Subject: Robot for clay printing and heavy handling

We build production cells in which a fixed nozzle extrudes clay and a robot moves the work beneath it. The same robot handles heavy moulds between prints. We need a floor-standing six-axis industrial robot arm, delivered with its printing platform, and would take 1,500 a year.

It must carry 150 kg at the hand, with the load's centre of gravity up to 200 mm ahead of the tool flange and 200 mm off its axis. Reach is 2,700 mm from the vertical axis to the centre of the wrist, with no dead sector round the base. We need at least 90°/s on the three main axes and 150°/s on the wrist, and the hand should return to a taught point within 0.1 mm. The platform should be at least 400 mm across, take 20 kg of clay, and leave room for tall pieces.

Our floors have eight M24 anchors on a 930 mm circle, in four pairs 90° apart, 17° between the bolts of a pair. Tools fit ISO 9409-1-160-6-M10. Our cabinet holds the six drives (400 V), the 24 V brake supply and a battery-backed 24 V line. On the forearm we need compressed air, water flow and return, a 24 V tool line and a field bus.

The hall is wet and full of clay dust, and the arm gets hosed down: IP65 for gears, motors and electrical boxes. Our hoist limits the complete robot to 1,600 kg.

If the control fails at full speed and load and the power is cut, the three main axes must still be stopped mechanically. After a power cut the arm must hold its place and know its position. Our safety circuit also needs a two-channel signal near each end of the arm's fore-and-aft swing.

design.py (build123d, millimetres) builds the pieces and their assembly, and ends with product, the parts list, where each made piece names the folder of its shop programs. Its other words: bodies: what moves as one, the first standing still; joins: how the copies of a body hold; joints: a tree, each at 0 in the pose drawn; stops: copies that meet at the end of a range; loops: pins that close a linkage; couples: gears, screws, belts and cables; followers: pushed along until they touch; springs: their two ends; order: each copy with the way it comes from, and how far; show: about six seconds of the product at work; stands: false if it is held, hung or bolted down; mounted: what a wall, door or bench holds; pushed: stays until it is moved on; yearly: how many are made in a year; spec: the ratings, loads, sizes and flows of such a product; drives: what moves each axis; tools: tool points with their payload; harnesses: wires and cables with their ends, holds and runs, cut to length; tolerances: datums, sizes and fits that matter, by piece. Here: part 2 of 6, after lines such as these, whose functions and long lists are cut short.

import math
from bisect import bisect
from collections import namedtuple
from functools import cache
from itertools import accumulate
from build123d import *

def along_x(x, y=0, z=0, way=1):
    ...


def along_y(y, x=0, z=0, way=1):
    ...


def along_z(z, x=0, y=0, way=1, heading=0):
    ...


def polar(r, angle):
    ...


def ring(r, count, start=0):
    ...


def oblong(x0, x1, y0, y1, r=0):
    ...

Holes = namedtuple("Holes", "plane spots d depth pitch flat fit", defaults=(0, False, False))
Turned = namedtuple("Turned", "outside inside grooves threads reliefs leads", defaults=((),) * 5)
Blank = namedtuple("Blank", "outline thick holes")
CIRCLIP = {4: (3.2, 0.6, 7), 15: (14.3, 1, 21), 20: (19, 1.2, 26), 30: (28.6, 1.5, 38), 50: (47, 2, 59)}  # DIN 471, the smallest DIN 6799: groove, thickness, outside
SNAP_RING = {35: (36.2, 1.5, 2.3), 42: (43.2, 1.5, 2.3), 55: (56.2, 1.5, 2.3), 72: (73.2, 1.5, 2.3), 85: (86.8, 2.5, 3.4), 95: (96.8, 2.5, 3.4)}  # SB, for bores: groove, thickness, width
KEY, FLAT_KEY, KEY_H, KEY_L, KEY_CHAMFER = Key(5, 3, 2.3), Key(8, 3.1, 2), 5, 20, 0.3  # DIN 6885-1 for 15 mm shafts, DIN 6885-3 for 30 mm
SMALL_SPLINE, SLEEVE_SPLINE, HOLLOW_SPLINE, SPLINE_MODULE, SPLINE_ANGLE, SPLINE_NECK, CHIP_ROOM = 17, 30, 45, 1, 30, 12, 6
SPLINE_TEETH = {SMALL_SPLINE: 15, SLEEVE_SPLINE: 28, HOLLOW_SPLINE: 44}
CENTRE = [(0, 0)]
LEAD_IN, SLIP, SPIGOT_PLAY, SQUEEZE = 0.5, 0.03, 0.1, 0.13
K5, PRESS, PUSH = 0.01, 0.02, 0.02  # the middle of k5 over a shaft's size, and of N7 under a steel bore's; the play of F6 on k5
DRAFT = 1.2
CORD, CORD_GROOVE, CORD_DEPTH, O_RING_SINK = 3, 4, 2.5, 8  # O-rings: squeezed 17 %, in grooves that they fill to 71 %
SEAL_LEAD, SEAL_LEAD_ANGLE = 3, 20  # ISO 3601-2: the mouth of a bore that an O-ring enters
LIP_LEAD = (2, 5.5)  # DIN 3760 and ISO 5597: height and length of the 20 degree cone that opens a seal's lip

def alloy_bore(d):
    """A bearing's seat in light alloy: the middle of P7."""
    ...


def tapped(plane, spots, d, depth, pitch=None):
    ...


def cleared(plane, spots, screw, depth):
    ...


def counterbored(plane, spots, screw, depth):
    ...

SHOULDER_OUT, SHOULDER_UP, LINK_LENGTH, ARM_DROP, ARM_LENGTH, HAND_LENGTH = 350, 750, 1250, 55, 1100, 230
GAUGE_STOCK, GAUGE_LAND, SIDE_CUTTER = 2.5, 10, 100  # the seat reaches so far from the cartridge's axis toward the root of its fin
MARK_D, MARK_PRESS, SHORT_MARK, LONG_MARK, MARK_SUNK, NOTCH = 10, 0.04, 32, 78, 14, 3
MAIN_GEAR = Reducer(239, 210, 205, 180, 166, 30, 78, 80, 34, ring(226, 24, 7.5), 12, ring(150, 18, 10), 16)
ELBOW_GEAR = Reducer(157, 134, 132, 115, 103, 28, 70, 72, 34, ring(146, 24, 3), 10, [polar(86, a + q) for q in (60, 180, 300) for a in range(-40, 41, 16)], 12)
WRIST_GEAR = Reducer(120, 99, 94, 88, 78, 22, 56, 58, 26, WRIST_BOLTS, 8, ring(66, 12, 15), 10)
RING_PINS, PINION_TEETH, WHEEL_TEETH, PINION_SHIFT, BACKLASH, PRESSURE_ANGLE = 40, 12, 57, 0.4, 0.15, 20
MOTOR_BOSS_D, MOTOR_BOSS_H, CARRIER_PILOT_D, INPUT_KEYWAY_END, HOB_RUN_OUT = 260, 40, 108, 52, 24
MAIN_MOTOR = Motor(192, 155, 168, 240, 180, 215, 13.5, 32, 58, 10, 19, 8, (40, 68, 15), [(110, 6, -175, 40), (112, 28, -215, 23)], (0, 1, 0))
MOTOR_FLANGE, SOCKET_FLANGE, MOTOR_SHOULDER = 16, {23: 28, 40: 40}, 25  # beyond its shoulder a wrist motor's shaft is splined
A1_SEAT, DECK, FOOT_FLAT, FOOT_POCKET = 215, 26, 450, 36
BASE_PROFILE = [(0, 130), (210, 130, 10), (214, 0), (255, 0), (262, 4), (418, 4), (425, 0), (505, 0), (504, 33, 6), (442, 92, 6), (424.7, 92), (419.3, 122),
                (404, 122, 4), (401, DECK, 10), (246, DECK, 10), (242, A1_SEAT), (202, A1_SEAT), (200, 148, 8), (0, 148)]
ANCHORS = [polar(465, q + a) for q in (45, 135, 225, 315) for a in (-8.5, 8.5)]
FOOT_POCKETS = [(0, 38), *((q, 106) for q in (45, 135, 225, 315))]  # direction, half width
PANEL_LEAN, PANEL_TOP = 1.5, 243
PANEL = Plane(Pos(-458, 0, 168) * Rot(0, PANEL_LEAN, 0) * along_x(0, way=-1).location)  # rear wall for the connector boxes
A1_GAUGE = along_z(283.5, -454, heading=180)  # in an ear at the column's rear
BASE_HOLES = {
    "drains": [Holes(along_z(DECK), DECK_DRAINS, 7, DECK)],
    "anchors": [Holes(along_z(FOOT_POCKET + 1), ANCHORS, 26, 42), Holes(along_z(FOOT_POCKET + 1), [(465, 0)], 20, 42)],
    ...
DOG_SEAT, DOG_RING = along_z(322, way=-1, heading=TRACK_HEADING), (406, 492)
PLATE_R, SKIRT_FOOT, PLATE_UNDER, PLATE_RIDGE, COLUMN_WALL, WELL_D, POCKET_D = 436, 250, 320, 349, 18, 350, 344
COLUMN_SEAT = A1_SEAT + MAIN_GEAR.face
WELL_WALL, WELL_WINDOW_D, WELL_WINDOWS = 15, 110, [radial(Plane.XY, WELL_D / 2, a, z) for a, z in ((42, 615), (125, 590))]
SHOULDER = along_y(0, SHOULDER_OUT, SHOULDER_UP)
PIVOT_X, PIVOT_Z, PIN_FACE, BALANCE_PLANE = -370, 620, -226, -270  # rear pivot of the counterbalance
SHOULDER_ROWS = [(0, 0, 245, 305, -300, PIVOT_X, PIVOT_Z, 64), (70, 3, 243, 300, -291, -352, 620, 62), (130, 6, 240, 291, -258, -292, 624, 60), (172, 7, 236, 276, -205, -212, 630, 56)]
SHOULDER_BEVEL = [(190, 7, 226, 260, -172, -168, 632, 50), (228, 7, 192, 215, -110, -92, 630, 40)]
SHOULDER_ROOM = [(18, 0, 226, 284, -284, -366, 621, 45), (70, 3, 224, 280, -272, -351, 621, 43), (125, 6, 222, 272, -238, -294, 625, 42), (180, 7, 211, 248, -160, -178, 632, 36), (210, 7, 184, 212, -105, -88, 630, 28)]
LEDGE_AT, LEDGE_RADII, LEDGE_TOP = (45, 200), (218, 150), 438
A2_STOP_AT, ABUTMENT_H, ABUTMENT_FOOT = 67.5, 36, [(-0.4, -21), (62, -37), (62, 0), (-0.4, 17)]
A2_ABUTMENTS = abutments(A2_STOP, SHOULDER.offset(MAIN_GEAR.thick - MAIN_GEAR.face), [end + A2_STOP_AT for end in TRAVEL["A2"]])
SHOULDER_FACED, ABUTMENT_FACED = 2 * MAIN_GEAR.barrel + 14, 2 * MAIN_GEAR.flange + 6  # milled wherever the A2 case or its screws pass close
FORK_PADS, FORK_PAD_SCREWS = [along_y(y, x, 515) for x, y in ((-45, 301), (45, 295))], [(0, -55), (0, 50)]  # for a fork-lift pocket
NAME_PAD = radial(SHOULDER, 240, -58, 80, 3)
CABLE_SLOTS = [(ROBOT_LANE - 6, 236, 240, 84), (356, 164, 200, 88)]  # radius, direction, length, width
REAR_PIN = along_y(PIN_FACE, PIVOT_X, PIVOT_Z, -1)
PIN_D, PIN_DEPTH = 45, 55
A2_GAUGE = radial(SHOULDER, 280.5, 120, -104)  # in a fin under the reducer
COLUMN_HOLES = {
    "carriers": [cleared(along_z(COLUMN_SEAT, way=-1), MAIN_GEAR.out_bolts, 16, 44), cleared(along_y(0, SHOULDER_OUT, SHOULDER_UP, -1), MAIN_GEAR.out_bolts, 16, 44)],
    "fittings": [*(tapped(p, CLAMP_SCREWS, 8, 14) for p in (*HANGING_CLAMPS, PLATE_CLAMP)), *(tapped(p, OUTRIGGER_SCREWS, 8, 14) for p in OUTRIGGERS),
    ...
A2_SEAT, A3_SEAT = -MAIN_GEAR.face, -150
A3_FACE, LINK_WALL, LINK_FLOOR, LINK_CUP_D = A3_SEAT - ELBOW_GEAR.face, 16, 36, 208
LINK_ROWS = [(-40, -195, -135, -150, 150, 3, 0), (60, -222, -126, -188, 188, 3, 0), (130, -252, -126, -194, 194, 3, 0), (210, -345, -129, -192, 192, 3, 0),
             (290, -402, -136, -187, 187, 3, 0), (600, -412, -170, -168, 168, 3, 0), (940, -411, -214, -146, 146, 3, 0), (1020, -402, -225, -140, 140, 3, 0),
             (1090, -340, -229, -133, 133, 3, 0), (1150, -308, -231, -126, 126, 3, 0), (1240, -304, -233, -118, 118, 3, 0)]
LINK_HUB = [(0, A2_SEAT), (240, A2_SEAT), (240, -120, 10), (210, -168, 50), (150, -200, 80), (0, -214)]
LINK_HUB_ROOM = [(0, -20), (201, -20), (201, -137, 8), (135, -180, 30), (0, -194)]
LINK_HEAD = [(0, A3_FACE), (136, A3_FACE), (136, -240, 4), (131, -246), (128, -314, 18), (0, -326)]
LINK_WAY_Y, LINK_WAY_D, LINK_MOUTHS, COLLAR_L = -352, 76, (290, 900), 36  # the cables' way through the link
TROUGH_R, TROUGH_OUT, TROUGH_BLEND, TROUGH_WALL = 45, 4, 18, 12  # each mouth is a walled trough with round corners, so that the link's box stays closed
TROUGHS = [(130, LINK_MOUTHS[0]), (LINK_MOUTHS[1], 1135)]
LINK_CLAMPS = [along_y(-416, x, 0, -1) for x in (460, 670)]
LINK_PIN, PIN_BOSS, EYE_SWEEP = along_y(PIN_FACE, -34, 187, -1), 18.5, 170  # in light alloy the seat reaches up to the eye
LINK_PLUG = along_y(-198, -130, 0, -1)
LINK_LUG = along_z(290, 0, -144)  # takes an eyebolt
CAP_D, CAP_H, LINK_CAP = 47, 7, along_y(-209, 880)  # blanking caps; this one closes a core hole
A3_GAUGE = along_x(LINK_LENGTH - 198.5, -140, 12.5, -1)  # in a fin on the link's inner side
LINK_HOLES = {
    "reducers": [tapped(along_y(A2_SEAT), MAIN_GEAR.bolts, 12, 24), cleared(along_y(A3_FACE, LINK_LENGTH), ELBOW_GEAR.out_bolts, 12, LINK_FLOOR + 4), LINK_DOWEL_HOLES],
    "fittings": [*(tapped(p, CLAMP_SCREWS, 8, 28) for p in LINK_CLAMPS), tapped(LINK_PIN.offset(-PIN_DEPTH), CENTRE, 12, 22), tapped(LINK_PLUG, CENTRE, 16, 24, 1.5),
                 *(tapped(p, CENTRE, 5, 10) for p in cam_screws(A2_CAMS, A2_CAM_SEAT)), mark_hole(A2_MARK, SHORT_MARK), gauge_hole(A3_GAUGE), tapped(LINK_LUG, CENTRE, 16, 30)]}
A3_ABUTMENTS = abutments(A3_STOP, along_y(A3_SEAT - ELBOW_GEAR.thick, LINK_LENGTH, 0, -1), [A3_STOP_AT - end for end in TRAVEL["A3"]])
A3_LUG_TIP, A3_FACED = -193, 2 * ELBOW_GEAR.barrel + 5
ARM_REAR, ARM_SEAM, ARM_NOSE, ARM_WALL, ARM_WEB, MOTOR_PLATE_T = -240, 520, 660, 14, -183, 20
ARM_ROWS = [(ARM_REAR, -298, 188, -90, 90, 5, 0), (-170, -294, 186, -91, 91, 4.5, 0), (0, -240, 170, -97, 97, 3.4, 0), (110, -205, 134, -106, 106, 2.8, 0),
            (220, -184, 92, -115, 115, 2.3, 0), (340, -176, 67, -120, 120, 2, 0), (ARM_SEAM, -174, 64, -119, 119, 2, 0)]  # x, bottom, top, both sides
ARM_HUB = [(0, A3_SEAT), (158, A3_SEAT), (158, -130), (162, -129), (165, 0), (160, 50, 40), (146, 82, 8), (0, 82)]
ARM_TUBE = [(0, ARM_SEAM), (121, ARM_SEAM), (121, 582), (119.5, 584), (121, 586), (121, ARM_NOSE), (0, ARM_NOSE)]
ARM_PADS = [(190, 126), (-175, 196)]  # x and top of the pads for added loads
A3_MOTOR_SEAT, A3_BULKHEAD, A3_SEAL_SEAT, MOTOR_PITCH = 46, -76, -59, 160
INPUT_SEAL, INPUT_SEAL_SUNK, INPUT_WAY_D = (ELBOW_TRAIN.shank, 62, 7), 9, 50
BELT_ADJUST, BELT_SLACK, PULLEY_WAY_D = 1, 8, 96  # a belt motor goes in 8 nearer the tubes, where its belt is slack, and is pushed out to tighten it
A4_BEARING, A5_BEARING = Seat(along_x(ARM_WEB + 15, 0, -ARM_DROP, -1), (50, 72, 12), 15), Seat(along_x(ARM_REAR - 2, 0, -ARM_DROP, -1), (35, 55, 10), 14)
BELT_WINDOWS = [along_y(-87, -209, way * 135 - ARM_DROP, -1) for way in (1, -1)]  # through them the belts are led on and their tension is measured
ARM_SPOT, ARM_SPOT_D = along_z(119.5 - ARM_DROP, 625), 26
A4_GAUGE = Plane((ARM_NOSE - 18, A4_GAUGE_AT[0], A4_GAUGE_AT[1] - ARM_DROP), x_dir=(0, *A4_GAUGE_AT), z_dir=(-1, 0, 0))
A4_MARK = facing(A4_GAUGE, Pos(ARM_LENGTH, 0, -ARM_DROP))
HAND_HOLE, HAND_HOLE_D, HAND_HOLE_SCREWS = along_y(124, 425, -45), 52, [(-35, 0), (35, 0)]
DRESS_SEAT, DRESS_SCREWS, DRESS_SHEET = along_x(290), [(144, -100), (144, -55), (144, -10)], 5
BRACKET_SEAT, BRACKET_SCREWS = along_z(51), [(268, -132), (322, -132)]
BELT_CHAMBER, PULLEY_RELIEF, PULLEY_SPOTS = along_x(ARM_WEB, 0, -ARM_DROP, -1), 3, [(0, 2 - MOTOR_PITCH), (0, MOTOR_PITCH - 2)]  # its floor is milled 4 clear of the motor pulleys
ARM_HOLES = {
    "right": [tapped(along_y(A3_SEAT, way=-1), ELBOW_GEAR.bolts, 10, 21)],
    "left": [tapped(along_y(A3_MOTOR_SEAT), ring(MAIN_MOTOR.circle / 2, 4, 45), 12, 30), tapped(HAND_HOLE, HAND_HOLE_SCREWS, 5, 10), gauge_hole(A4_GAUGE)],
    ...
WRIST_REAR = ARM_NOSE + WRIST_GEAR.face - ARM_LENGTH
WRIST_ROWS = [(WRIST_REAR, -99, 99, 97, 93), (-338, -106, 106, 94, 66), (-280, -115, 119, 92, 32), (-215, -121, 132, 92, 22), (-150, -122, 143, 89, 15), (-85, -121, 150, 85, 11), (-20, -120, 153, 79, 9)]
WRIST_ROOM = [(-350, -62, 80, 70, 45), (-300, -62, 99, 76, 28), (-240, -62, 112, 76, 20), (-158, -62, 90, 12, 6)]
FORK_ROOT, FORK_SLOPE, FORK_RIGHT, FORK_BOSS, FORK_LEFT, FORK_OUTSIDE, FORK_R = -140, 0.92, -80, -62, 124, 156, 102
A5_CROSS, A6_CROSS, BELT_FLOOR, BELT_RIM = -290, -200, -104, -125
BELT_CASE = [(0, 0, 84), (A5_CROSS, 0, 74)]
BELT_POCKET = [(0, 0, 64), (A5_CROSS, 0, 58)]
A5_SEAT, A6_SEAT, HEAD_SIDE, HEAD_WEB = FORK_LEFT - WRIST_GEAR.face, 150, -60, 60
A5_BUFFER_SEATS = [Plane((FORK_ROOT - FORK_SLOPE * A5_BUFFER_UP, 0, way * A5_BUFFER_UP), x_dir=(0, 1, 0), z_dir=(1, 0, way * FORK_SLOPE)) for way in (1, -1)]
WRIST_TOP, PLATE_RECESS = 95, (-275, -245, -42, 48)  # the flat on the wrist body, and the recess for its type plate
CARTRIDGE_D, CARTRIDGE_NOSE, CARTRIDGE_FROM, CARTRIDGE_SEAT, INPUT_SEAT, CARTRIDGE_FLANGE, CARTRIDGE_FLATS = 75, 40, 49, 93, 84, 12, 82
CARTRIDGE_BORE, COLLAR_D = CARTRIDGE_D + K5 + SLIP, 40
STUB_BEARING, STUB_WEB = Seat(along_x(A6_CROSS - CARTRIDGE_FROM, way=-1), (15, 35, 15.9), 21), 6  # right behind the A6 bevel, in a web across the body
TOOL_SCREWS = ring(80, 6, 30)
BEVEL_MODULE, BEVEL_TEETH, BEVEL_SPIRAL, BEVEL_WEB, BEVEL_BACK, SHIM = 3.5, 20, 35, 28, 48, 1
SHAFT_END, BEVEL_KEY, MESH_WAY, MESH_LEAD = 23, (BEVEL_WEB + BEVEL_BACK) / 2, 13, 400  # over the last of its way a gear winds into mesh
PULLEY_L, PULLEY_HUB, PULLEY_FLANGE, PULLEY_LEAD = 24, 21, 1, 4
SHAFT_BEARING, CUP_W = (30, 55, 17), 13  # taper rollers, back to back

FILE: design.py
INNER_PULLEY, OUTER_PULLEY, A4_PULLEY, A5_PULLEY, THRUST_W = 106, 132, ARM_WEB - 3, ARM_REAR + 2, 4
MOTOR_PULLEY_SPAN, MOTOR_PULLEY_WEB = (22, 76), 56
# In the wrist only the cross shafts' pulleys have flanges. Each comes off with its belt, which slides off the plain pulley on the A5 axis.
PULLER_INSET = 10  # the wrist's pulleys have two puller threads so far inside their pitch circles


def cartridge_steps(seat, nose):
    end, cup, shoulder = seat + CARTRIDGE_FLANGE, SHAFT_BEARING[1] - PRESS, (CARTRIDGE_FROM + SHAFT_BEARING[2], seat + 2 - SHAFT_BEARING[2])
    return Turned([(CARTRIDGE_D + K5, nose, seat), (CARRIER_PILOT_D - SPIGOT_PLAY, seat, end)], [(cup, nose, shoulder[0]), (48, *shoulder), (cup, shoulder[1], end)],
                  [(CARTRIDGE_D - 2 * CORD_DEPTH, seat - O_RING_SINK - CORD_GROOVE / 2, seat - O_RING_SINK + CORD_GROOVE / 2)])


def clip_groove(d, face, way):
    """The groove for a circlip that bears on a face and lies to that side of it."""
    return CIRCLIP[d][0], *sorted((face, face + way * (CIRCLIP[d][1] + 0.1)))


def spline_shift(spline):
    return (spline / SPLINE_MODULE - SPLINE_TEETH[spline] - 1.1) / 2


def spline_name(kind, spline):
    """Kind: W a shaft, N a hub."""
    return f"DIN 5480 {kind} {spline} x {SPLINE_MODULE} x {SPLINE_TEETH[spline]}"


def spline_blank(spline):
    return spline - 0.2 * SPLINE_MODULE


def spline_bore(spline):
    return spline - 2 * SPLINE_MODULE


def spline_root(spline):
    return spline - 2.3 * SPLINE_MODULE


def chip_room(spline, face, way):
    """The groove into which the broach runs out."""
    return spline + 0.6, *sorted((face, face + way * CHIP_ROOM))


def hob_neck(spline, face, way):
    return spline_root(spline) - 0.3, *sorted((face, face + way * SPLINE_NECK))


# Wrist shafts are measured from the apex of their bevel gear. Keys: (key, shaft diameter, middle).
# Keyed hubs are pressed on, but for four that slide on by hand and are clamped: the two A6 shaft bevels by a nut, and the cross shafts' pulleys by a screw.
# The pulleys of the two tubes and of the pivot shaft slide on too, as no anvil can back those shafts; circlips, shoulders and bearings shut them in.
# Splines on the shaft and sockets in it: (spline, from, to).
Shaft = namedtuple("Shaft", "steps keys splines sockets holes", defaults=((), (), ()))
SLEEVE_END, CLAMPED_HUB, END_WASHER = INNER_PULLEY + PULLEY_HUB + 3.5, 22, (40, 5)
# A spanner holds the nut through the side bore while the shaft is turned by its spline; 20 kN then carry 40 N m by friction alone.
NUT_THREAD, NUT_FLATS, NUT_H, NUT_SEAT, NUT_END = (14, 1.5), 21, 7, BEVEL_WEB - 2.5, 17
NUT_STEP, NUT_RELIEF, NUT_THREADS = (NUT_THREAD[0], NUT_END, BEVEL_WEB + 0.5), (11.7, NUT_SEAT, BEVEL_WEB + 0.5), [(*NUT_THREAD, NUT_END, NUT_SEAT)]


def cross_shaft(pulley, bore=()):
    """A solid shaft ends just inside its pulley's hub and is tapped; a sleeve runs on for a circlip."""
    collar, end = CARTRIDGE_SEAT + 2, SLEEVE_END if bore else pulley + CLAMPED_HUB - 0.5
    grooves = [clip_groove(30, BEVEL_WEB - SHIM, -1)] + [clip_groove(30, pulley + PULLEY_HUB, 1)] * bool(bore)
    steps = Turned([(30 + K5, SHAFT_END, collar), (COLLAR_D, collar, pulley), (30 + K5, pulley, end)], bore, grooves)
    return Shaft(steps, [(FLAT_KEY, 30, BEVEL_KEY), (FLAT_KEY, 30, pulley + PULLEY_HUB / 2)], holes=() if bore else [tapped(along_z(end), CENTRE, 8, 18)])


A5_CROSS_SHAFT, A6_CROSS_SHAFT = cross_shaft(OUTER_PULLEY), cross_shaft(INNER_PULLEY)
A6_SLEEVE = cross_shaft(INNER_PULLEY, [(21 - PRESS, SHAFT_END, 40), (17, 40, 110), (21 - PRESS, 110, SLEEVE_END)])
A5_SLEEVE = Shaft(Turned([(30 + K5, SHAFT_END, INPUT_SEAT + 2), (COLLAR_D, INPUT_SEAT + 2, 98), (spline_blank(SLEEVE_SPLINE), 98, 245)], [(19, SHAFT_END, 228), (23 - PRESS, 228, 245)],
                         [clip_groove(30, BEVEL_WEB - SHIM, -1), hob_neck(SLEEVE_SPLINE, 217, -1)]), [(FLAT_KEY, 30, BEVEL_KEY)], [(SLEEVE_SPLINE, 217, 245)])
STUB_COLLAR = CARTRIDGE_FROM + STUB_BEARING.bearing[2]
A6_STUB = Shaft(Turned([NUT_STEP, (15 + K5, NUT_STEP[2], STUB_COLLAR), (20, STUB_COLLAR, 72), (17, 72, 337), (spline_blank(SMALL_SPLINE), 337, 375)], (),
                       [NUT_RELIEF, hob_neck(SMALL_SPLINE, 349, -1)], NUT_THREADS), [(KEY, 15, BEVEL_KEY)], [(SMALL_SPLINE, 349, 375)])
A5_PIVOT_SHAFT = Shaft(Turned([(spline_blank(SMALL_SPLINE), -63, -28), (20, -28, SHAFT_END - THRUST_W), (15, SHAFT_END - THRUST_W, 159)], (),
                              [hob_neck(SMALL_SPLINE, -40, 1), clip_groove(15, OUTER_PULLEY, -1), clip_groove(15, OUTER_PULLEY + PULLEY_L, 1)]),
                       [(KEY, 15, OUTER_PULLEY + PULLEY_L / 2)], [(SMALL_SPLINE, -63, -40)])
A6_PINION_SHAFT = Shaft(Turned([NUT_STEP, (15 + K5, NUT_STEP[2], CARTRIDGE_FROM), (20 + K5, CARTRIDGE_FROM, 72), (25, 72, 114), (spline_blank(SMALL_SPLINE), 114, 153)], (),
                               [NUT_RELIEF, clip_groove(20, HEAD_WEB, -1), hob_neck(SMALL_SPLINE, 130, -1)], NUT_THREADS), [(KEY, 15, BEVEL_KEY)], [(SMALL_SPLINE, 130, 153)])
# The three tubes run inside one another along the forearm, 2 and 2.5 apart; their stock is straightened to 0.3. Their thin walls take the small key, as ISO 773 allows.
A4_TUBE = Shaft(Turned([(50 + K5, -215, A4_BEARING.plane.origin.X), (52, A4_BEARING.plane.origin.X, 628)], [(41, -215, 592), (spline_bore(HOLLOW_SPLINE), 592, 628)],
                       [clip_groove(50, A4_PULLEY - PULLEY_L, -1)], reliefs=[chip_room(HOLLOW_SPLINE, 598, -1)]), [(KEY, 50, A4_PULLEY - 10)], (), [(HOLLOW_SPLINE, 598, 628)])
TIP_RELIEF = 0.5  # the A5 socket's teeth clear the root fillets of the hobbed sleeve
# The back of the A5 tube's chip groove is a shoulder just off the sleeve's end. It backs the tube while its bearing is pushed on, and keeps it in that bearing
A5_TUBE_FLOAT = 0.5
A5_TUBE_SHOULDER = ARM_LENGTH + A5_CROSS - A5_SLEEVE.steps.outside[-1][2] - A5_TUBE_FLOAT
A5_PILOT_END = A5_TUBE_SHOULDER + CHIP_ROOM / 2
A5_TUBE = Shaft(Turned([(35 + K5, -252, A5_PULLEY + PULLEY_HUB), (37, A5_PULLEY + PULLEY_HUB, 595)], [(27, -252, A5_PILOT_END), (spline_bore(SLEEVE_SPLINE) + TIP_RELIEF, A5_PILOT_END, 595)],
                       reliefs=[chip_room(SLEEVE_SPLINE, A5_TUBE_SHOULDER, 1)]), [(KEY, 35, A5_PULLEY + 9)], (), [(SLEEVE_SPLINE, A5_TUBE_SHOULDER + CHIP_ROOM, 595)])
A6_TUBE_FROM = ARM_REAR - MOTOR_PLATE_T + MOTOR_SHOULDER
A6_TUBE = Shaft(Turned([(22, A6_TUBE_FROM, 553)], [(spline_bore(SMALL_SPLINE), A6_TUBE_FROM, 553)], reliefs=[chip_room(SMALL_SPLINE, -212, 1), chip_room(SMALL_SPLINE, 530.5, -1)]),
                [], (), [(SMALL_SPLINE, A6_TUBE_FROM, -212), (SMALL_SPLINE, 530.5, 553)])

# ---------------------------------------------------------------- counterbalance, measured from its rear pivot
# A wiper keeps dirt from the rod's seal, and a sintered filter from the dry side; the rod's bellows and the accumulators' guard are left off
# Each eye has a sealed spherical roller bearing, which bears 8.7 mrad between the pins. Flanged collars clamp its inner ring and keep the cylinder from rolling over.
EYE_R, EYE_W, EYE_NECK, EYE_BORE, EYE_BEARING_W, EYE_PLAY, FORGING_DRAFT = 60, 44, 75, 85, 28, 0.4, 5
EYE_HOLES = [tapped(along_z(EYE_NECK), CENTRE, 24, 30, 2)]  # the drill runs through, on the side of the bearing that the pull leaves unloaded
BARREL_FROM, BARREL_TO, BORE_D, MOUTH_D, ROD_D, GLAND_T = 95, 397, 63, 68, 32, 60  # the piston is still 5 off the gland when the A2 stop has folded
BARREL_SCREWS = ring(42, 8, 22.5)
# The gland's O-ring is a face seal for inside pressure (ISO 3601-2): it lies against the wall of its recess, behind which the screws hold the joint shut, metal on metal.
GLAND_O_RING, GLAND_RECESS = 65, 2.4
BARREL = Turned([(100, BARREL_FROM, BARREL_TO)], [(MOUTH_D, BARREL_FROM, BARREL_FROM + 6), (BORE_D, BARREL_FROM + 6, BARREL_TO - GLAND_RECESS),
                                                  (GLAND_O_RING + 2 * CORD, BARREL_TO - GLAND_RECESS, BARREL_TO)], leads=[BARREL_FROM + 6])
BARREL_HOLES = [tapped(along_z(BARREL_FROM, way=-1), BARREL_SCREWS, 8, 18), tapped(along_z(BARREL_TO), BARREL_SCREWS, 8, 18)]
END_CAP = Turned([(24, 48, EYE_NECK), (100, EYE_NECK, BARREL_FROM), (MOUTH_D - SPIGOT_PLAY, BARREL_FROM, BARREL_FROM + 5)], (), [(21, 70, EYE_NECK)], [(24, 2, 48, 70)])
END_CAP_HOLES, BREATHER_PORT = counterbored(along_z(EYE_NECK, way=-1), BARREL_SCREWS, 8, 20), along_y(50, 0, (EYE_NECK + BARREL_FROM) / 2)
VENT_HOLES = [tapped(BREATHER_PORT, CENTRE, 10, 9, 1), Holes(BREATHER_PORT, CENTRE, 5, 28), Holes(along_z(BARREL_FROM + 5), [(0, 24)], 4, 15)]
ROD_LENGTH, PISTON_L = 434, 30  # the rod is measured back from its eye
PISTON_ROD = Turned([(24, 48, EYE_NECK), (ROD_D - SPIGOT_PLAY, EYE_NECK, ROD_LENGTH - PISTON_L), (24, ROD_LENGTH - PISTON_L, ROD_LENGTH - 1)], (),
                    [(21, 70, EYE_NECK), (21, ROD_LENGTH - PISTON_L, ROD_LENGTH - 25)], [(24, 2, 48, 70), (24, 2, ROD_LENGTH - 25, ROD_LENGTH - 1)], leads=[EYE_NECK])
PISTON = Turned([(BORE_D - 0.1, 0, PISTON_L)], [(24.2, 0, 5), (22, 5, PISTON_L)], [(53, 11, 19)])  # an O-ring in the rod's undercut seals the thread
PISTON_HOLES = [tapped(along_z(PISTON_L), CENTRE, 24, PISTON_L + 5, 2)]
GLAND_OUTLINE = [(-52, -52, 12), (40, -52, 20), (84, -102, 14), (128, -102, 8), (128, 102, 8), (84, 102, 14), (40, 52, 20), (-52, 52, 12)]
OIL_ROOM, BUSH_SEAT, ROD_WAY = GLAND_BORES = [(44, 26), (40 - PRESS, 41), (32.3, GLAND_T)]  # diameter and depth; the bush stops on a shoulder
GLAND_MOUTHS = (-5, OIL_ROOM[1], BUSH_SEAT[1])
ROD_GROOVE, WIPER_D, WIPER_W = (40, 44, 51.5), 42, 5  # the rod seal is folded into a closed groove of its own
ACCUMULATORS = [(106, -81), (106, 81)]
GAUGE_PORT, BURST_PORT, FILL_PORT = along_y(-102, 106, BARREL_TO + 20, -1), along_y(102, 106, BARREL_TO + 20), along_x(128, 0, BARREL_TO + 20)
BURST_BAR = 210  # between the 145 bar of a crash and the barrel's 250; if the disc bursts, the A2 brake holds the arm alone
GLAND_HOLES = {"front": counterbored(along_z(BARREL_TO + GLAND_T), BARREL_SCREWS, 8, GLAND_T), "rear": [tapped(along_z(BARREL_TO, way=-1), ACCUMULATORS, 22, 15, 1.5)],
               "oil ways": [*(Holes(port, CENTRE, 14, 103) for port in (GAUGE_PORT, BURST_PORT)), Holes(FILL_PORT, CENTRE, 10, 112),
                            *(tapped(port, CENTRE, 16, 13, 1.5) for port in (GAUGE_PORT, BURST_PORT, FILL_PORT))]}
COLLAR_H = PIN_FACE - BALANCE_PLANE - PIN_BOSS  # from the middle of the eye
EYE_COLLAR = Turned([(54, EYE_BEARING_W / 2, EYE_W / 2 + EYE_PLAY), (98, EYE_W / 2 + EYE_PLAY, COLLAR_H)], [(PIN_D + 0.1, EYE_BEARING_W / 2, COLLAR_H)])
PIN_TOP = PIN_BOSS + 2 * COLLAR_H
SPACER = Turned([(70, 0, PIN_BOSS)], [(PIN_D + 0.2, 0, PIN_BOSS)])
BALANCE_PIN = Turned([(PIN_D - SLIP, 1 - PIN_DEPTH, PIN_TOP), (70, PIN_TOP, PIN_TOP + 8)], [(13.5, 1 - PIN_DEPTH, PIN_TOP + 8)])

# ---------------------------------------------------------------- printing platform, in the flange's frame
PLY, PLATFORM_PLY, PLATFORM_OUT, PLATFORM_D, PLATFORM_SINK = 18, 12, 480, 490, 18
PLATFORM_SCREWS, LONG_SCREW, LONG_SCREW_OUT = ring(195, 4), 80, 45  # one of the six tool screws is over-long, and clamps the board by a nut
BOARD_SIDE = [(106, -106, 100), *((x, PLATFORM_OUT + y, r) for x, y, r in ((100, -50, 20), (230, -45, 25), (230, 45, 25), (60, 60, 20), (50, 240, 25)))]
OFFSET_BOARD = Blank(BOARD_SIDE + [(-x, y, r) for x, y, r in BOARD_SIDE[::-1]], PLY,
                     [cleared(along_z(PLY), TOOL_SCREWS, 10, PLY), cleared(along_z(PLY, 0, PLATFORM_OUT), PLATFORM_SCREWS, 8, PLY)])


# ================================================================ sketches and features
CUT = Mode.SUBTRACT


def outline(points, plane=Plane.XY):
    """A sketch through corners (x, y) or (x, y, radius)."""
    face = Face(Wire.make_polygon([p[:2] for p in points]))
    for x, y, r in (p for p in points if len(p) == 3):
        face = face.fillet_2d(r, [face.vertices().sort_by_distance((x, y, 0))[0]])
    return plane * face


def wrapped(circles, plane=Plane.XY, inset=0):
    """A sketch drawn taut round circles (x, y, radius), which follow each other anticlockwise."""
    circles = [(Vector(x, y), r - inset) for x, y, r in circles]
    pairs = list(zip(circles, circles[1:] + circles[:1]))
    leave = [math.degrees(math.atan2((b - a).Y, (b - a).X) - math.acos((p - q) / (b - a).length)) for (a, p), (b, q) in pairs]
    edges = []
    for ((a, p), (b, q)), come, go in zip(pairs, leave[-1:] + leave, leave):
        edges.append(Edge.make_three_point_arc(*(a + polar(p, come + (go - come) % 360 * f) for f in (0, 0.5, 1))))
        edges.append(Edge.make_line(a + polar(p, go), b + polar(q, go)))
    return plane * Face(Wire(edges))


def prism(points, plane, start, end, mode=Mode.ADD):
    extrude(outline(points, plane.offset(start)), amount=end - start, dir=plane.z_dir, mode=mode)


def spin(points, plane=Plane.XY, mode=Mode.ADD, arc=360):
    """Revolves corners (radius, height) about the plane's axis."""
    revolve(outline(points, Plane(plane.location * Plane.XZ.location)), Axis(plane.origin, plane.z_dir), arc, mode=mode)


def disc(plane, d, start, end, mode=Mode.ADD, spots=CENTRE):
    with Locations(*[plane.location * Pos(x, y, (start + end) / 2) for x, y in spots]):
        Cylinder(d / 2, abs(end - start), mode=mode)


def sleeve(bore, outside, start, end, plane=Plane.XY, mode=Mode.ADD):
    spin(oblong(bore / 2, outside / 2, start, end), plane, mode)


def sector(r, width, half, start, end, mode=Mode.ADD):
    """A piece of a ring, half degrees to each side of +X."""
    spin(oblong(r - width / 2, r + width / 2, start, end), along_z(0, heading=-half), mode, 2 * half)


def hexagon(flats, start, end, plane=Plane.XY, mode=Mode.ADD):
    prism(ring(flats / math.sqrt(3), 6), plane, start, end, mode)


def pad(plane, x0, x1, y0, y1, r, height, both=False, mode=Mode.ADD):
    """A cast block with draft; its sizes hold at the top."""
    grow = height * math.tan(math.radians(DRAFT))
    top = [outline(oblong(x0, x1, y0, y1, r), plane.offset(h)) for h in (height, -height)]
    loft([top[0], outline(oblong(x0 - grow, x1 + grow, y0 - grow, y1 + grow, r + grow), plane), *top[1:1 + both]], ruled=True, mode=mode)


def rows_of(holes):
    return [row for group in holes.values() for row in group] if isinstance(holes, dict) else holes


def drill(holes):
    """Cuts rows of holes; a tap drill goes three pitches deeper than its thread."""
    bits = []
    for row in rows_of(holes):
        core, bottom = (row.d - row.pitch) / 2, -row.depth - 3 * row.pitch
        thread = [(row.d / 2, -row.depth), (core, -row.depth)] if row.pitch else []
        side = [(0, 1), (row.d / 2, 1), *thread, (core, bottom), (0, bottom - (0 if row.flat else 0.6 * core))]
        bit = Solid.revolve(outline(side, Plane.XZ), 360, Axis.Z)
        bits += [row.plane.location * Pos(x, y) * bit for x, y in row.spots]
    add(bits, mode=CUT)


def stepped(steps, way, leads=()):
    """Corners (radius, height) along steps, with a lead-in on each edge that stands out; way is 1 outside and -1 in a bore."""
    points = []
    for k, (d, start, end) in enumerate(steps):
        before, after = (way * (d - steps[j][0]) / 2 if 0 <= j < len(steps) else d for j in (k - 1, k + 1))
        r = d / 2
        (rise, run), (fall, run_out) = (LIP_LEAD if z in leads else (LEAD_IN, LEAD_IN) for z in (start, end))
        points += [(r - way * rise, start), (r, start + run)] if before > LEAD_IN + 0.2 else [(r, start)]
        points += [(r, end - run_out), (r - way * fall, end)] if after > LEAD_IN + 0.2 else [(r, end)]
    return points


def turn(piece):
    bore = stepped(piece.inside, -1, piece.leads) if piece.inside else [(0, piece.outside[0][1]), (0, piece.outside[-1][2])]
    spin(stepped(piece.outside, 1, piece.leads) + bore[::-1])
    for d, start, end in piece.grooves:
        sleeve(d, d + 30, start, end, mode=CUT)
    for relief in piece.reliefs:
        disc(Plane.XY, *relief, CUT)


def keyseat(key, middle, plane):
    reach = (KEY_L - key.width) / 2
    return wrapped([(0, middle - reach, key.width / 2), (0, middle + reach, key.width / 2)], plane)


def keyed_bore(shaft, key, start, end, fit=-PRESS):
    """The bore of a hub for a shaft of that size."""
    spin([(0, start), *stepped([(shaft + fit, start, end)], -1), (0, end)], mode=CUT)
    prism(oblong(0, shaft / 2 + key.rise, -key.width / 2, key.width / 2), Plane.XY, start, end, CUT)


def tooth_angle(module, teeth, shift, r, backlash=BACKLASH, angle=PRESSURE_ANGLE):
    """Half the angle that an involute tooth takes up at a radius, in radians."""
    press, pitch_r = math.radians(angle), module * teeth / 2
    here = math.acos(min(pitch_r * math.cos(press) / r, 1))
    return (module * (math.pi / 2 + 2 * shift * math.tan(press)) - backlash) / (2 * pitch_r) + math.tan(press) - press - math.tan(here) + here


def spur_outline(module, teeth, shift, plane, radii=None, backlash=BACKLASH, angle=PRESSURE_ANGLE):
    root, tip = radii or (module * (teeth / 2 + shift + k) for k in (-1.25, 1))
    start = max(root, module * teeth / 2 * math.cos(math.radians(angle)))
    flank = [(r, math.degrees(tooth_angle(module, teeth, shift, r, backlash, angle))) for r in (start, start + 0.45 * (tip - start), tip)]
    edges = []
    for k in range(teeth):
        at, foot = k * 360 / teeth, flank[0][1]
        up, down = ([polar(r, at + way * a) for r, a in flank] for way in (-1, 1))
        edges += [Edge.make_three_point_arc(*up), Edge.make_three_point_arc(up[2], polar(tip, at), down[2]), Edge.make_three_point_arc(*down),
                  Edge.make_line(polar(root, at + foot), polar(root, at + 360 / teeth - foot))]
        if start > root:
            edges += [Edge.make_line(polar(root, at - foot), up[0]), Edge.make_line(down[0], polar(root, at + foot))]
    return plane * Face(Wire(edges))


def spline_outline(spline, plane, play=0):
    """From the shaft's root to the hub's, with a gap toward +X."""
    teeth, radii = SPLINE_TEETH[spline], (spline_root(spline) / 2, (spline + 0.1 * SPLINE_MODULE) / 2)
    return spur_outline(SPLINE_MODULE, teeth, spline_shift(spline), Plane(plane.location * Rot(0, 0, 180 / teeth)), radii, play, SPLINE_ANGLE)


def cut_spline(spline, start, end):
    gaps = Face(Wire.make_circle(spline / 2 + 1, along_z(start))) - spline_outline(spline, along_z(start), SLIP)
    extrude(gaps, amount=end - start, dir=(0, 0, 1), mode=CUT)


def cut_socket(spline, start, end):
    extrude(spline_outline(spline, along_z(start)), amount=end - start, dir=(0, 0, 1), mode=CUT)


def spigot_bore(plane, d, depth, lead=LEAD_IN, angle=45):
    """A seat with a lead-in at its mouth and a shoulder at its foot."""
    spin([(0, -depth), (d / 2, -depth), (d / 2, -lead), (d / 2 + lead * math.tan(math.radians(angle)), 0), (0, 0)], plane, CUT)


def sealed_bore(plane, d, depth):
    spigot_bore(plane, d, depth, SEAL_LEAD, SEAL_LEAD_ANGLE)


def snap_groove(plane, bore):
    disc(plane, SNAP_RING[bore][0], 0, SNAP_RING[bore][1] + 0.1, CUT)


def bearing_seat(seat):
    _, outside, width = seat.bearing
    spigot_bore(seat.plane.offset(seat.mouth), alloy_bore(outside), seat.mouth)
    snap_groove(seat.plane.offset(width), outside)


def back_faced(seat):
    """A gauge's seat that a side cutter reaches from outside, along the seat's X axis."""
    disc(seat, SIDE_CUTTER, 0, 6, CUT, [(SIDE_CUTTER / 2 - GAUGE_LAND, 0)])


def cap_seat(plane, wall):
    disc(plane, CAP_D, -CAP_H, 8, CUT)
    disc(plane, CAP_D - 4, -wall, 0, CUT)


def section(x, y0, y1, z0, z1, n, mid):
    """The outline across X at x. n: 2 an ellipse, 3 full, 6 nearly square. Both halves lean in from mid by the draft."""
    y, half, edges = (y0 + y1) / 2, (y1 - y0) / 2, []
    for high in (z1 - mid, z0 - mid):
        lean = math.tan(math.radians(DRAFT)) * abs(high)
        turns = [k * math.pi / 400 for k in range(401)]
        rise = [abs(math.sin(t)) ** (2 / n) if 0 < k < 400 else 0 for k, t in enumerate(turns)]
        fine = [Vector(x, y + (half - lean * r) * math.copysign(abs(math.cos(t)) ** (2 / n), math.cos(t)), mid + high * r) for t, r in zip(turns, rise)]
        run = [0, *accumulate((b - a).length for a, b in zip(fine, fine[1:]))]
        spots = [(bisect(run, s := run[-1] * k / 12) - 1, s) for k in range(1, 12)]
        points = [fine[0], *(fine[i] + (fine[i + 1] - fine[i]) * ((s - run[i]) / (run[i + 1] - run[i])) for i, s in spots), fine[-1]]
        ways = [Vector(0, -lean, way * high).normalized() * (run[-1] / 12) for way in (1, -1)]
        edges.append(Edge.make_spline(points, ways, parameters=list(range(13)), scale=False))
    return Wire(edges)


def even(rows, count):
    """Rows at even steps, on curves that pass through the given ones and never overshoot them."""
    steps = [math.hypot(b[0] - a[0], max(abs(v - u) for u, v in zip(a[1:5], b[1:5]))) for a, b in zip(rows, rows[1:])]
    rates = [[(v - u) / h for u, v in zip(a, b)] for a, b, h in zip(rows, rows[1:], steps)]
    slopes = [rates[0], *([2 * p * q / (p + q) if p * q > 0 else 0 for p, q in zip(a, b)] for a, b in zip(rates, rates[1:])), rates[-1]]
    out = []
    for i in range(count):
        s, k = i * sum(steps) / (count - 1), 0
        while k < len(steps) - 1 and s > steps[k]:
            s, k = s - steps[k], k + 1
        t, h = s / steps[k], steps[k]
        out.append([(1 + 2 * t) * (1 - t) ** 2 * a + t * (1 - t) ** 2 * h * p + t * t * (3 - 2 * t) * b + t * t * (t - 1) * h * q
                    for a, b, p, q in zip(rows[k], rows[k + 1], slopes[k], slopes[k + 1])])
    return out


def body(rows, wall=0, at=Plane.XY):
    """A smooth solid along X through rows (x, y0, y1, z0, z1, n, mid); with a wall, the room inside it."""
    near = [(rows[max(k - 1, 0)], rows[min(k + 1, len(rows) - 1)]) for k in range(len(rows))]
    rows = [(r[0], *(r[i] + wall * math.hypot(1, (b[i] - a[i]) / (b[0] - a[0])) * (1 if i % 2 else -1) for i in range(1, 5)), *r[5:]) for r, (a, b) in zip(rows, near)]
    return Solid.make_loft([at * section(*r) for r in even(rows, 2 * len(rows) + 4)])

# ================================================================ castings: the skin, the cored room, then the machined piece
@cache
def base_skin():
    with BuildPart() as skin:
        spin(BASE_PROFILE)
        for way in (1, -1):  # the two flats of the foot
            prism([(way * (FOOT_FLAT + 1), -10), (way * 520, -10), (way * 520, 110), (way * (FOOT_FLAT - 6), 110)], along_x(0), -300, 300, CUT)
        for heading, half in FOOT_POCKETS:
            pad(along_z(100, way=-1, heading=heading), 433, 570, -half, half, 34, 99 - FOOT_POCKET, mode=CUT)
        foot = PANEL.origin.X - PANEL.origin.Z * math.tan(math.radians(PANEL_LEAN))
        extrude(outline(oblong(foot, -428, -277, 277, 10)), amount=PANEL_TOP, taper=PANEL_LEAN)
    return skin.part


def make_base():
    with BuildPart() as base:
        add(base_skin())
        sealed_bore(along_z(A1_SEAT), 2 * MAIN_GEAR.spigot, MAIN_GEAR.tail + 2)
        disc(along_z(FOOT_POCKET), 48, -1, 5, CUT, ANCHORS)
        drill(BASE_HOLES)
    return base.part


def shoulder_plane(y, slant):
    return Plane(Pos(SHOULDER_OUT, y, SHOULDER_UP) * Rot(slant / 2, 0, -slant) * Pos(-SHOULDER_OUT, 0, -SHOULDER_UP) * Plane.XZ.location)


def shoulder_outline(y, slant, barrel, front, rear, tail_x, tail_z, tail_r, floor=326):
    return wrapped([(front - 6, floor + 6, 6), (SHOULDER_OUT, SHOULDER_UP, barrel), (tail_x, tail_z, tail_r), (rear + 6, floor + 6, 6)], shoulder_plane(y, slant))


@cache
def column_skin():
    fall = 500 * math.tan(math.radians(DRAFT))
    right = along_y(0, way=-1)
    with BuildPart() as ledge:
        with BuildSketch(along_z(330, *LEDGE_AT)):
            Ellipse(*LEDGE_RADII)
        extrude(amount=150)
        split(bisect_by=Plane(Pos(*LEDGE_AT, LEDGE_TOP) * Rot(-3, 0, 0)), keep=Keep.BOTTOM)
        fillet(ledge.faces().sort_by(Axis.Z)[-1].edges(), 8)
    with BuildPart() as skin:
        prism([(-500, SKIRT_FOOT), (500, SKIRT_FOOT), (500, PLATE_RIDGE - fall), (0, PLATE_RIDGE), (-500, PLATE_RIDGE - fall)], along_x(0), -500, 500)
        spin([(0, SKIRT_FOOT), (PLATE_R, SKIRT_FOOT), (PLATE_R, 335), (PLATE_R - 20, 355), (0, 355)], mode=Mode.INTERSECT)
        loft([shoulder_outline(*row) for row in SHOULDER_ROWS])
        loft([shoulder_outline(*row) for row in SHOULDER_ROWS[-1:] + SHOULDER_BEVEL], ruled=True)
        add(ledge.part)
        spin([(0, 0), (60, 0), (48, PIN_FACE), (0, PIN_FACE)], along_y(0, PIVOT_X, PIVOT_Z))
        loft([wrapped([(-268, 338, r), (PIVOT_X, PIVOT_Z, r)], right.offset(y)) for y, r in ((0, 15), (135, 11))])  # web under the pivot
        for face, way in zip(A2_ABUTMENTS, (-1, 1)):
            foot = Plane((face.origin.X, 0, face.origin.Z), x_dir=face.z_dir, z_dir=right.z_dir)
            extrude(outline([(x, way * y, 4) for x, y in ABUTMENT_FOOT[::way]], foot), amount=ABUTMENT_H + 2, taper=DRAFT)
        pad(Plane((A2_GAUGE.origin.X, 0, A2_GAUGE.origin.Z), x_dir=A2_GAUGE.z_dir, z_dir=(0, -1, 0)), -11.5, GAUGE_STOCK, -16, 16, 3, 118)
        pad(Plane.XZ, A1_GAUGE.origin.X - 14, 12 - PLATE_R, A1_GAUGE.origin.Z - 13, A1_GAUGE.origin.Z + GAUGE_STOCK, 3, 18, both=True)
        pad(along_y(0), 165, 215, -961.2, -900, 8, 84)  # seat of the A2 cam switch
        prism(oblong(-60, 80, -28, 28), NAME_PAD, -12, 4)
        for seat in FORK_PADS:
            pad(seat.offset(-58), -22, 22, -85, 85, 8, 61)
    return skin.part


@cache
def column_room():
    with BuildPart() as room:
        loft([shoulder_outline(*row, floor=352) for row in SHOULDER_ROOM], ruled=True)
        spin([(0, 30), (42, 30), (35, PIN_FACE + 92, 12), (0, PIN_FACE + 92)], along_y(0, PIVOT_X, PIVOT_Z))
        disc(SHOULDER, 380, 0, MOTOR_BOSS_H + 3, CUT)
        prism(oblong(158, 174, 96, 300), Plane.XY, 650, 1000, CUT)  # rib behind the motor pocket
        with BuildSketch(along_z(356, *LEDGE_AT)):
            Ellipse(*(r - COLUMN_WALL for r in LEDGE_RADII))
        extrude(amount=56)
        disc(Plane.XY, WELL_D + 2 * WELL_WALL, PLATE_UNDER, 1010, CUT)
        for window in WELL_WINDOWS:
            disc(window, WELL_WINDOW_D, -20, WELL_WALL + 4)
        disc(SHOULDER, MOTOR_BOSS_D - 8, -60, 60)
        disc(SHOULDER, POCKET_D, 150, 330)
        disc(Plane.XY, WELL_D, COLUMN_SEAT + MOTOR_BOSS_H + 3, 1010)
    return room.part


@cache
def column_underside():
    with BuildPart() as room:
        spin([(0, 200), (418, 200), (418, PLATE_UNDER, 8), (200, PLATE_UNDER, 10), (180, COLUMN_SEAT - 3), (126, COLUMN_SEAT - 3), (126, 340), (0, 340)])
        for r, direction, length, width in CABLE_SLOTS:
            with BuildSketch(along_z(300, *polar(r, direction), heading=direction + 90)):
                SlotOverall(length, width)
            extrude(amount=52)
    return room.part


def make_column():
    with BuildPart() as column:
        add(column_skin())
        add(column_room(), mode=CUT)
        add(column_underside(), mode=CUT)
        disc(Plane.XY, 390, COLUMN_SEAT - 5, COLUMN_SEAT, CUT)
        for seat in (along_z(COLUMN_SEAT, way=-1), along_y(0, SHOULDER_OUT, SHOULDER_UP, -1)):
            spigot_bore(seat, MOTOR_BOSS_D, MOTOR_BOSS_H + 1)
            disc(seat, 330, -MOTOR_BOSS_H - 6, -MOTOR_BOSS_H, CUT)
        spigot_bore(REAR_PIN, PIN_D, PIN_DEPTH)
        sleeve(*DOG_RING, 0, 10, DOG_SEAT, CUT)
        back_faced(A1_GAUGE)
        prism(oblong(-GAUGE_LAND, 20, -22, 22), A2_GAUGE, 0, 8, CUT)
        disc(SHOULDER, ABUTMENT_FACED, -ABUTMENT_H - 5, -ABUTMENT_H, CUT)
        for seat in FORK_PADS:
            prism(oblong(-28, 28, -90, 72), seat, 0, 5, CUT)
        drill(COLUMN_HOLES)
    return column.part


@cache
def link_skin():
    with BuildPart() as lug:  # the A3 buffers meet it
        pad(Plane.XY, LINK_LENGTH + 126, LINK_LENGTH + 164, -250, A3_LUG_TIP - 1, 3, 56, both=True)
        for face in A3_ABUTMENTS:
            split(bisect_by=face, keep=Keep.TOP)
    with BuildPart() as skin:
        add(body(LINK_ROWS))
        spin(LINK_HUB, along_y(0))
        spin(LINK_HEAD, along_y(0, LINK_LENGTH))
        pad(Plane.XY, -84, 16, PIN_FACE - PIN_BOSS - 2, -128, 14, 232, both=True)  # rib that carries the counterbalance pin
        pad(Plane.XY, -28, 28, -162, -126, 5, LINK_LUG.origin.Z)
        pad(Plane.XY, LINK_LENGTH + 110, LINK_LENGTH + 167, -290, -226, 8, 58, both=True)
        add(lug.part)
        pad(Plane.XY, A3_GAUGE.origin.X - GAUGE_STOCK, A3_GAUGE.origin.X + 13, -240, A3_GAUGE.origin.Y + 12, 3, 28, both=True)
        for seat in LINK_CLAMPS:
            pad(Plane.XY, seat.origin.X - 50, seat.origin.X + 50, seat.origin.Y - 2, -398, 4, 20, both=True)
    return skin.part


def trough(start, end, wall=0):
    """It is open to the link's outer side."""
    with BuildPart() as channel:
        extrude(wrapped([(-TROUGH_OUT, 0, TROUGH_R + wall), (-140, 0, TROUGH_R + wall)], along_x(start, LINK_WAY_Y)), amount=end - start, dir=(1, 0, 0))
        fillet(channel.faces().filter_by(Axis.X).edges(), TROUGH_BLEND)
    return channel.part


@cache
def link_room():
    (start, lower), (upper, end) = TROUGHS
    walls = [trough(start, lower + COLLAR_L, TROUGH_WALL), trough(upper - COLLAR_L, end, TROUGH_WALL)]
    mouths = [trough(*span) for span in TROUGHS]
    with BuildPart() as room:
        add(body(LINK_ROWS[2:10], LINK_WALL))
        disc(along_y(0, LINK_LENGTH), LINK_CUP_D + 2 * LINK_WALL, -400, A3_FACE, CUT)
        spin([(0, -60), (235, -60), (225, -150), (150, -202), (0, -214)], along_y(0), CUT)  # the wall of the oil chamber stays
        add(walls, mode=CUT)
        disc(along_x(0, LINK_WAY_Y), LINK_WAY_D, lower - TROUGH_BLEND, upper + TROUGH_BLEND)
        add(mouths)
    return room.part


@cache
def link_cups():
    with BuildPart() as cups:
        spin(LINK_HUB_ROOM, along_y(0))
        prism(oblong(-68, -4, -228, -131, 10), Plane.XY, -214, 148)  # the rib is hollow up to the pin
        disc(LINK_PIN, 36, -91, 0, CUT)  # this boss keeps the pin's screw out of the oil
        spin([(0, -380), (LINK_CUP_D / 2 + 3, -380), (LINK_CUP_D / 2, A3_FACE - LINK_FLOOR - 3, 4), (0, A3_FACE - LINK_FLOOR - 3)], along_y(0, LINK_LENGTH))
    return cups.part


def make_link_arm():
    with BuildPart() as link:
        add(link_skin())
        add(link_room(), mode=CUT)
        add(link_cups(), mode=CUT)
        sealed_bore(along_y(A2_SEAT), 2 * MAIN_GEAR.spigot, MAIN_GEAR.tail + 2)
        spigot_bore(along_y(A3_FACE, LINK_LENGTH), 120, 6)
        disc(along_y(A3_FACE - LINK_FLOOR, LINK_LENGTH), 196, -5, 0, CUT)
        disc(LINK_PIN.offset(PIN_BOSS), EYE_SWEEP, 0, 10, CUT)
        disc(LINK_PLUG, 26, 0, 12, CUT)
        disc(along_y(0, LINK_LENGTH), A3_FACED, A3_FACE, A3_LUG_TIP + 5, CUT)
        cap_seat(LINK_CAP, 20)
        spigot_bore(LINK_PIN.offset(PIN_BOSS), PIN_D, PIN_DEPTH + PIN_BOSS)
        for seat in LINK_CLAMPS:
            prism(oblong(-55, 55, -25, 25), seat, 0, 5, CUT)
        prism(oblong(-GAUGE_LAND, 20, -45, 45), A3_GAUGE, 0, 8, CUT)
        drill(LINK_HOLES)
    return link.part


@cache
def forearm_skin():
    with BuildPart() as skin:
        add(body(ARM_ROWS, at=Plane.XZ))
        spin(ARM_TUBE, along_x(0, 0, -ARM_DROP))
        spin(ARM_HUB, along_y(0))
        for x, top in ARM_PADS:
            pad(Plane.XZ, x - 22, x + 22, top - 70, top + 2, 3, 52, both=True)
        pad(Plane.XZ, 250, 340, 10, BRACKET_SEAT.origin.Z + 1, 3, 148)  # lug for the conduit bracket
        pad(along_y(0), 262, DRESS_SEAT.origin.X + 2, -8, 118, 3, 160)  # lug for the dress plate
        spin([(0, -40), (54, -40), (46, 0), (0, 0)], HAND_HOLE)
        pad(along_y(50, A4_GAUGE.origin.X, A4_GAUGE.origin.Z), -GAUGE_STOCK, 13, -22, 12, 3, A4_GAUGE.origin.Y + 13 - 50)
        spin([(0, A3_MOTOR_SEAT + 3), (130, A3_MOTOR_SEAT + 3), (133, 130), (0, 130)], along_y(0), CUT)
    return skin.part


@cache
def forearm_room():
    axis = along_x(0, 0, -ARM_DROP)
    with BuildPart() as room:
        add(body(ARM_ROWS[1:], ARM_WALL, Plane.XZ))
        spin([(0, -200), (146, -200), (146, A3_BULKHEAD), (44, A3_BULKHEAD, 5), (41, A3_SEAL_SEAT), (22, A3_SEAL_SEAT), (21, -79), (0, -79)], along_y(0), CUT)
        disc(along_y(0), 292, 22, 200, CUT)
        for x, top in ARM_PADS:
            prism(oblong(x - 24, x + 24, -60, 60), along_z(top), -36, 0, CUT)
        disc(axis, 100, ARM_WEB, ARM_WEB + 23, CUT)  # boss for the A4 tube's bearing
        spin([(0, ARM_WEB - 5), (30, ARM_WEB - 5), (30, -155), (32, -150), (32, 480), (90, 500), (90, ARM_NOSE + 70), (0, ARM_NOSE + 70)], axis)
        extrude(wrapped([(0, -MOTOR_PITCH, 52), (0, MOTOR_PITCH, 52)], axis.offset(ARM_WEB)), amount=120, dir=(-1, 0, 0))  # belt chamber
        disc(HAND_HOLE, HAND_HOLE_D, -50, 40)
        disc(along_y(0), 82, 0, 90)
    return room.part


def make_forearm():
    with BuildPart() as arm:
        add(forearm_skin())
        add(forearm_room(), mode=CUT)
        sealed_bore(along_y(A3_SEAT, way=-1), 2 * ELBOW_GEAR.spigot, 56)
        spigot_bore(along_y(A3_SEAL_SEAT), INPUT_SEAL[1], INPUT_SEAL_SUNK, 2 * LEAD_IN)
        disc(along_y(0), INPUT_WAY_D, -100, A3_SEAL_SEAT, CUT)
        disc(along_y(A3_MOTOR_SEAT), 256, 0, 5, CUT)
        spigot_bore(along_y(A3_MOTOR_SEAT), MAIN_MOTOR.spigot, 5)
        sealed_bore(along_x(ARM_NOSE, 0, -ARM_DROP), 2 * WRIST_GEAR.spigot, WRIST_GEAR.tail + 2)
        bearing_seat(A4_BEARING)
        disc(A4_BEARING.plane, A4_BEARING.bearing[1] - 6, -9, 0, CUT)
        for window in BELT_WINDOWS:
            cap_seat(window, 38)
        disc(ARM_SPOT, ARM_SPOT_D, 0, 4, CUT)
        for x, top in ARM_PADS:
            prism(oblong(-26, 26, -56, 56), along_z(top, x), 0, 6, CUT)
        prism(oblong(240, 350, -155, -108), BRACKET_SEAT, 0, 8, CUT)
        prism(oblong(125, 165, -125, 15), DRESS_SEAT, 0, 8, CUT)
        back_faced(A4_GAUGE)
        disc(BELT_CHAMBER, PULLEY_WAY_D, -PULLEY_RELIEF, 0, CUT, PULLEY_SPOTS)
        drill(ARM_HOLES)
    return arm.part


def wrist_section(x, right, left, half, r):
    lean = half * math.tan(math.radians(2))
    return outline([(right, 0), (right + lean, -half, r), (left - lean, -half, r), (left, 0), (left - lean, half, r), (right + lean, half, r)], along_x(x))


def fork_gap(z):
    root, spread, r = FORK_ROOT - FORK_SLOPE * abs(z), abs(z) * 0.03, 22 + abs(z) * 0.3
    return outline([(root, FORK_RIGHT - 8 * spread, r), (150, FORK_RIGHT - 8 * spread), (150, 126 + spread), (-95, 126 + spread), (root, 116 - 4 * spread, r)], along_z(z))


@cache
def wrist_skin():
    with BuildPart() as flat:  # it runs out along the arms of the fork
        extrude(outline([(-342, -70, 6), (-150, -104), (-150, 124), (-342, 72, 6)], along_z(WRIST_TOP)), amount=-WRIST_TOP, taper=-8)
        split(bisect_by=Plane(Pos(-235, 0, WRIST_TOP) * Rot(0, 5, 0)), keep=Keep.BOTTOM)
    with BuildPart() as skin:
        loft([wrist_section(*row) for row in WRIST_ROWS])
        extrude(wrapped(BELT_CASE, along_y(BELT_RIM, way=-1)), amount=70, dir=(0, 1, 0))
        add(flat.part)
        pad(along_z(WRIST_TOP + 1, way=-1), *PLATE_RECESS, 4, 3, mode=CUT)
        pad(along_z(0, A4_MARK.origin.X + LONG_MARK, A4_MARK.origin.Y, -1), 0.4 - MARK_SUNK, 10, -11, 24, 4, 12 - A4_MARK.origin.Z)
        loft([fork_gap(z) for z in (-110, 0, 110)], ruled=True, mode=CUT)
        disc(along_y(0), 174, BELT_RIM + 3, FORK_BOSS)
        spin([(0, FORK_LEFT), (FORK_R, FORK_LEFT), (FORK_R, FORK_OUTSIDE - 6, 6), (FORK_R - 6, FORK_OUTSIDE), (0, FORK_OUTSIDE)], along_y(0))
    return skin.part


@cache
def wrist_room():
    with BuildPart() as room:
        loft([wrist_section(*row) for row in WRIST_ROOM], ruled=True)
        for seat in A5_BUFFER_SEATS:  # these bosses keep the buffers' studs out of the oil
            spin([(0, -22), (4, -22), (11, -13), (11, 0), (0, 0)], seat, CUT)
        prism(oblong(-22, 130, -90, 90), along_x(STUB_BEARING.plane.origin.X), -STUB_BEARING.mouth, STUB_WEB, CUT)
        disc(STUB_BEARING.plane, 26, -STUB_WEB, STUB_BEARING.mouth, spots=[(0, 0), (75, -52), (75, 52)])  # the outer two let the oil through
        disc(along_x(0), CARTRIDGE_D - 6, WRIST_REAR - 50, -340)
        disc(along_y(0), CARTRIDGE_D - 6, BELT_FLOOR - 5, -30, spots=[(A5_CROSS, 0), (A6_CROSS, 0), (0, 0)])
        disc(along_y(0), CARRIER_PILOT_D - 8, -40, FORK_OUTSIDE + 50)
        extrude(wrapped(BELT_POCKET, along_y(BELT_FLOOR, way=-1)), amount=70, dir=(0, -1, 0))
    return room.part
